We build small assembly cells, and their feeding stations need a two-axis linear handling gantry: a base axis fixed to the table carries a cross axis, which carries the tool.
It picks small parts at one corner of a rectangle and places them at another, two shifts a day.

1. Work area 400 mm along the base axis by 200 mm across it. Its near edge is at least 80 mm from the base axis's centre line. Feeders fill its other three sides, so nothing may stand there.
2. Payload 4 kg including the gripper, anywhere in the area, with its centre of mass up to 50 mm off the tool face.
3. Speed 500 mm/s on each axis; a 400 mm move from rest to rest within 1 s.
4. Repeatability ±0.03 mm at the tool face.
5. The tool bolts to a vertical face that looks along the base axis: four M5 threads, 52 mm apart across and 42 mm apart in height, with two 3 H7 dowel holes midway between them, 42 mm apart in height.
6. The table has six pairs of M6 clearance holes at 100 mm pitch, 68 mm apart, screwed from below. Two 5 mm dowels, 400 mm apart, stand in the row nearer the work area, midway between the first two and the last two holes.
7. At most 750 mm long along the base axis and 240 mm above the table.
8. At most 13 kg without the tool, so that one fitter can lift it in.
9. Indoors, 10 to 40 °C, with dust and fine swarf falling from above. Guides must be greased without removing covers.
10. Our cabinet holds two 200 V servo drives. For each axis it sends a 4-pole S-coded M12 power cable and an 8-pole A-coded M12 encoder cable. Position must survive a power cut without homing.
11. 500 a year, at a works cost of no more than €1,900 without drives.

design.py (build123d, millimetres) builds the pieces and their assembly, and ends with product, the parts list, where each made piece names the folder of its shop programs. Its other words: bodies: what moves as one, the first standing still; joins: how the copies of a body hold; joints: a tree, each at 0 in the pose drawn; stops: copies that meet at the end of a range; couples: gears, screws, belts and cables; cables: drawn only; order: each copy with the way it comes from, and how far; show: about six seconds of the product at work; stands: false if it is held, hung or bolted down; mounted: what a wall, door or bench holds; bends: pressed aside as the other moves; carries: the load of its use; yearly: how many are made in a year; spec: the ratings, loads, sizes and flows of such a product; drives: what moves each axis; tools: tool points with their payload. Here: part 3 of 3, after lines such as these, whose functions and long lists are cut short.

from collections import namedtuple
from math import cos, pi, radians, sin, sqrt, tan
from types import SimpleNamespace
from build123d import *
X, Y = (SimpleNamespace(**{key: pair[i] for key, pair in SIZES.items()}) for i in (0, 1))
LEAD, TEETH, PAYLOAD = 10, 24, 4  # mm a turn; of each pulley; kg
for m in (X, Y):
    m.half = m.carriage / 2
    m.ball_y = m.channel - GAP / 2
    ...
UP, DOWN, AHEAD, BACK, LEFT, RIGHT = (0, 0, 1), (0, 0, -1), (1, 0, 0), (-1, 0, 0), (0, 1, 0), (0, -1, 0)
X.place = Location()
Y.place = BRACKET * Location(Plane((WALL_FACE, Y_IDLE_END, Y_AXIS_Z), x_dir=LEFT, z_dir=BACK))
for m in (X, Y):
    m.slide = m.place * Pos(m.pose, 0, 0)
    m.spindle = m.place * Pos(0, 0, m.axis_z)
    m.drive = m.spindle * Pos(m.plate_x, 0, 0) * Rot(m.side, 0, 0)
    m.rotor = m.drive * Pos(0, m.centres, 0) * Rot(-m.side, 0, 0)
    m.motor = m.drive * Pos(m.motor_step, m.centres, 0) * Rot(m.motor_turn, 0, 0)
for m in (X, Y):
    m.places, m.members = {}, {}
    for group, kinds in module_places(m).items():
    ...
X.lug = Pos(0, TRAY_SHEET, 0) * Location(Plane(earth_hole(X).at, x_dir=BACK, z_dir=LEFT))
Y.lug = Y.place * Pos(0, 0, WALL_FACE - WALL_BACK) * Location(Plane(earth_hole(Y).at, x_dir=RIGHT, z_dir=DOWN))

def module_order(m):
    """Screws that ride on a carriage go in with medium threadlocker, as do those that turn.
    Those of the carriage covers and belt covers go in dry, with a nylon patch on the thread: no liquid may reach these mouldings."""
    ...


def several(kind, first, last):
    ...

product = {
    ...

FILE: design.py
    "order": [
        *module_order(X),
        {"put": ["Foot dowel-1", "Foot dowel-2"], "from": UP, "travel": 20},
        {"put": ["Bracket-1"], "from": UP, "travel": 30},
        {"put": several("Bracket screw", 1, 4), "from": UP, "travel": 30},
        {"group": "Y module", "steps": [*module_order(Y), {"put": ["Wall dowel-1", "Wall dowel-2"], "from": AHEAD, "travel": 20}]},
        {"put": ["@Y module"], "from": BACK, "travel": 80},
        {"put": several("Wall screw", 1, 6), "from": AHEAD, "travel": 30},
        {"group": "carrier", "steps": [{"put": ["Cable carrier-1"]}, {"put": several("Clamp stud", 1, 2), "from": DOWN, "travel": 25}]},
        {"put": ["@carrier"], "from": AHEAD, "travel": 70},
        {"put": several("Carrier screw", 1, 2), "from": AHEAD, "travel": 60},
        {"group": "tray", "steps": [{"put": ["Cable tray-1"]}, {"put": several("Clamp stud", 3, 4), "from": DOWN, "travel": 25},
                                    {"put": several("Power connector", 1, 2) + several("Encoder connector", 1, 2), "path": [[0, -16, 0], [0, 0, 40]]},
                                    {"put": several("Connector nut", 1, 4), "from": LEFT, "travel": 20}]},
        {"put": ["@tray"], "from": LEFT, "travel": 100},
        {"put": several("Tray screw", 1, 3), "from": LEFT, "travel": 25},
        *[{"put": [copy], "from": LEFT, "travel": 20} for copy in ("Earth lug-1", "X earth screw-1")],
        *[{"put": [copy], "from": AHEAD, "travel": 30} for copy in ("Earth lug-2", "Y earth screw-1")],
        *[{"put": [copy], "from": UP, "travel": 130} for copy in several("Cable clamp", 1, 2)],  # over the cables
        {"put": ["Cable clamp-3"], "path": [[0, 0, 40], [0, 90, 0]]},
        *[{"put": [copy], "from": UP, "travel": 30} for copy in several("Shelf screw", 1, 2) + several("Clamp nut", 1, 4)],
    ],
    "show": [{"move": {"x": -180, "y": -95}, "seconds": 1}, {"move": {"x": 190, "y": 95}, "seconds": 1.6}, {"move": {"y": -95}, "seconds": 0.9},
             {"move": {"x": -180, "y": 95}, "seconds": 1.6}, {"move": {"x": 0, "y": 0}, "seconds": 1}],
    "stands": False,
    "mounted": ["X body-1"],
    "carries": [{"on": ["Y carriage-1"], "newtons": round(9.81 * PAYLOAD)}],
    "spec": {"grams": 10000},
}
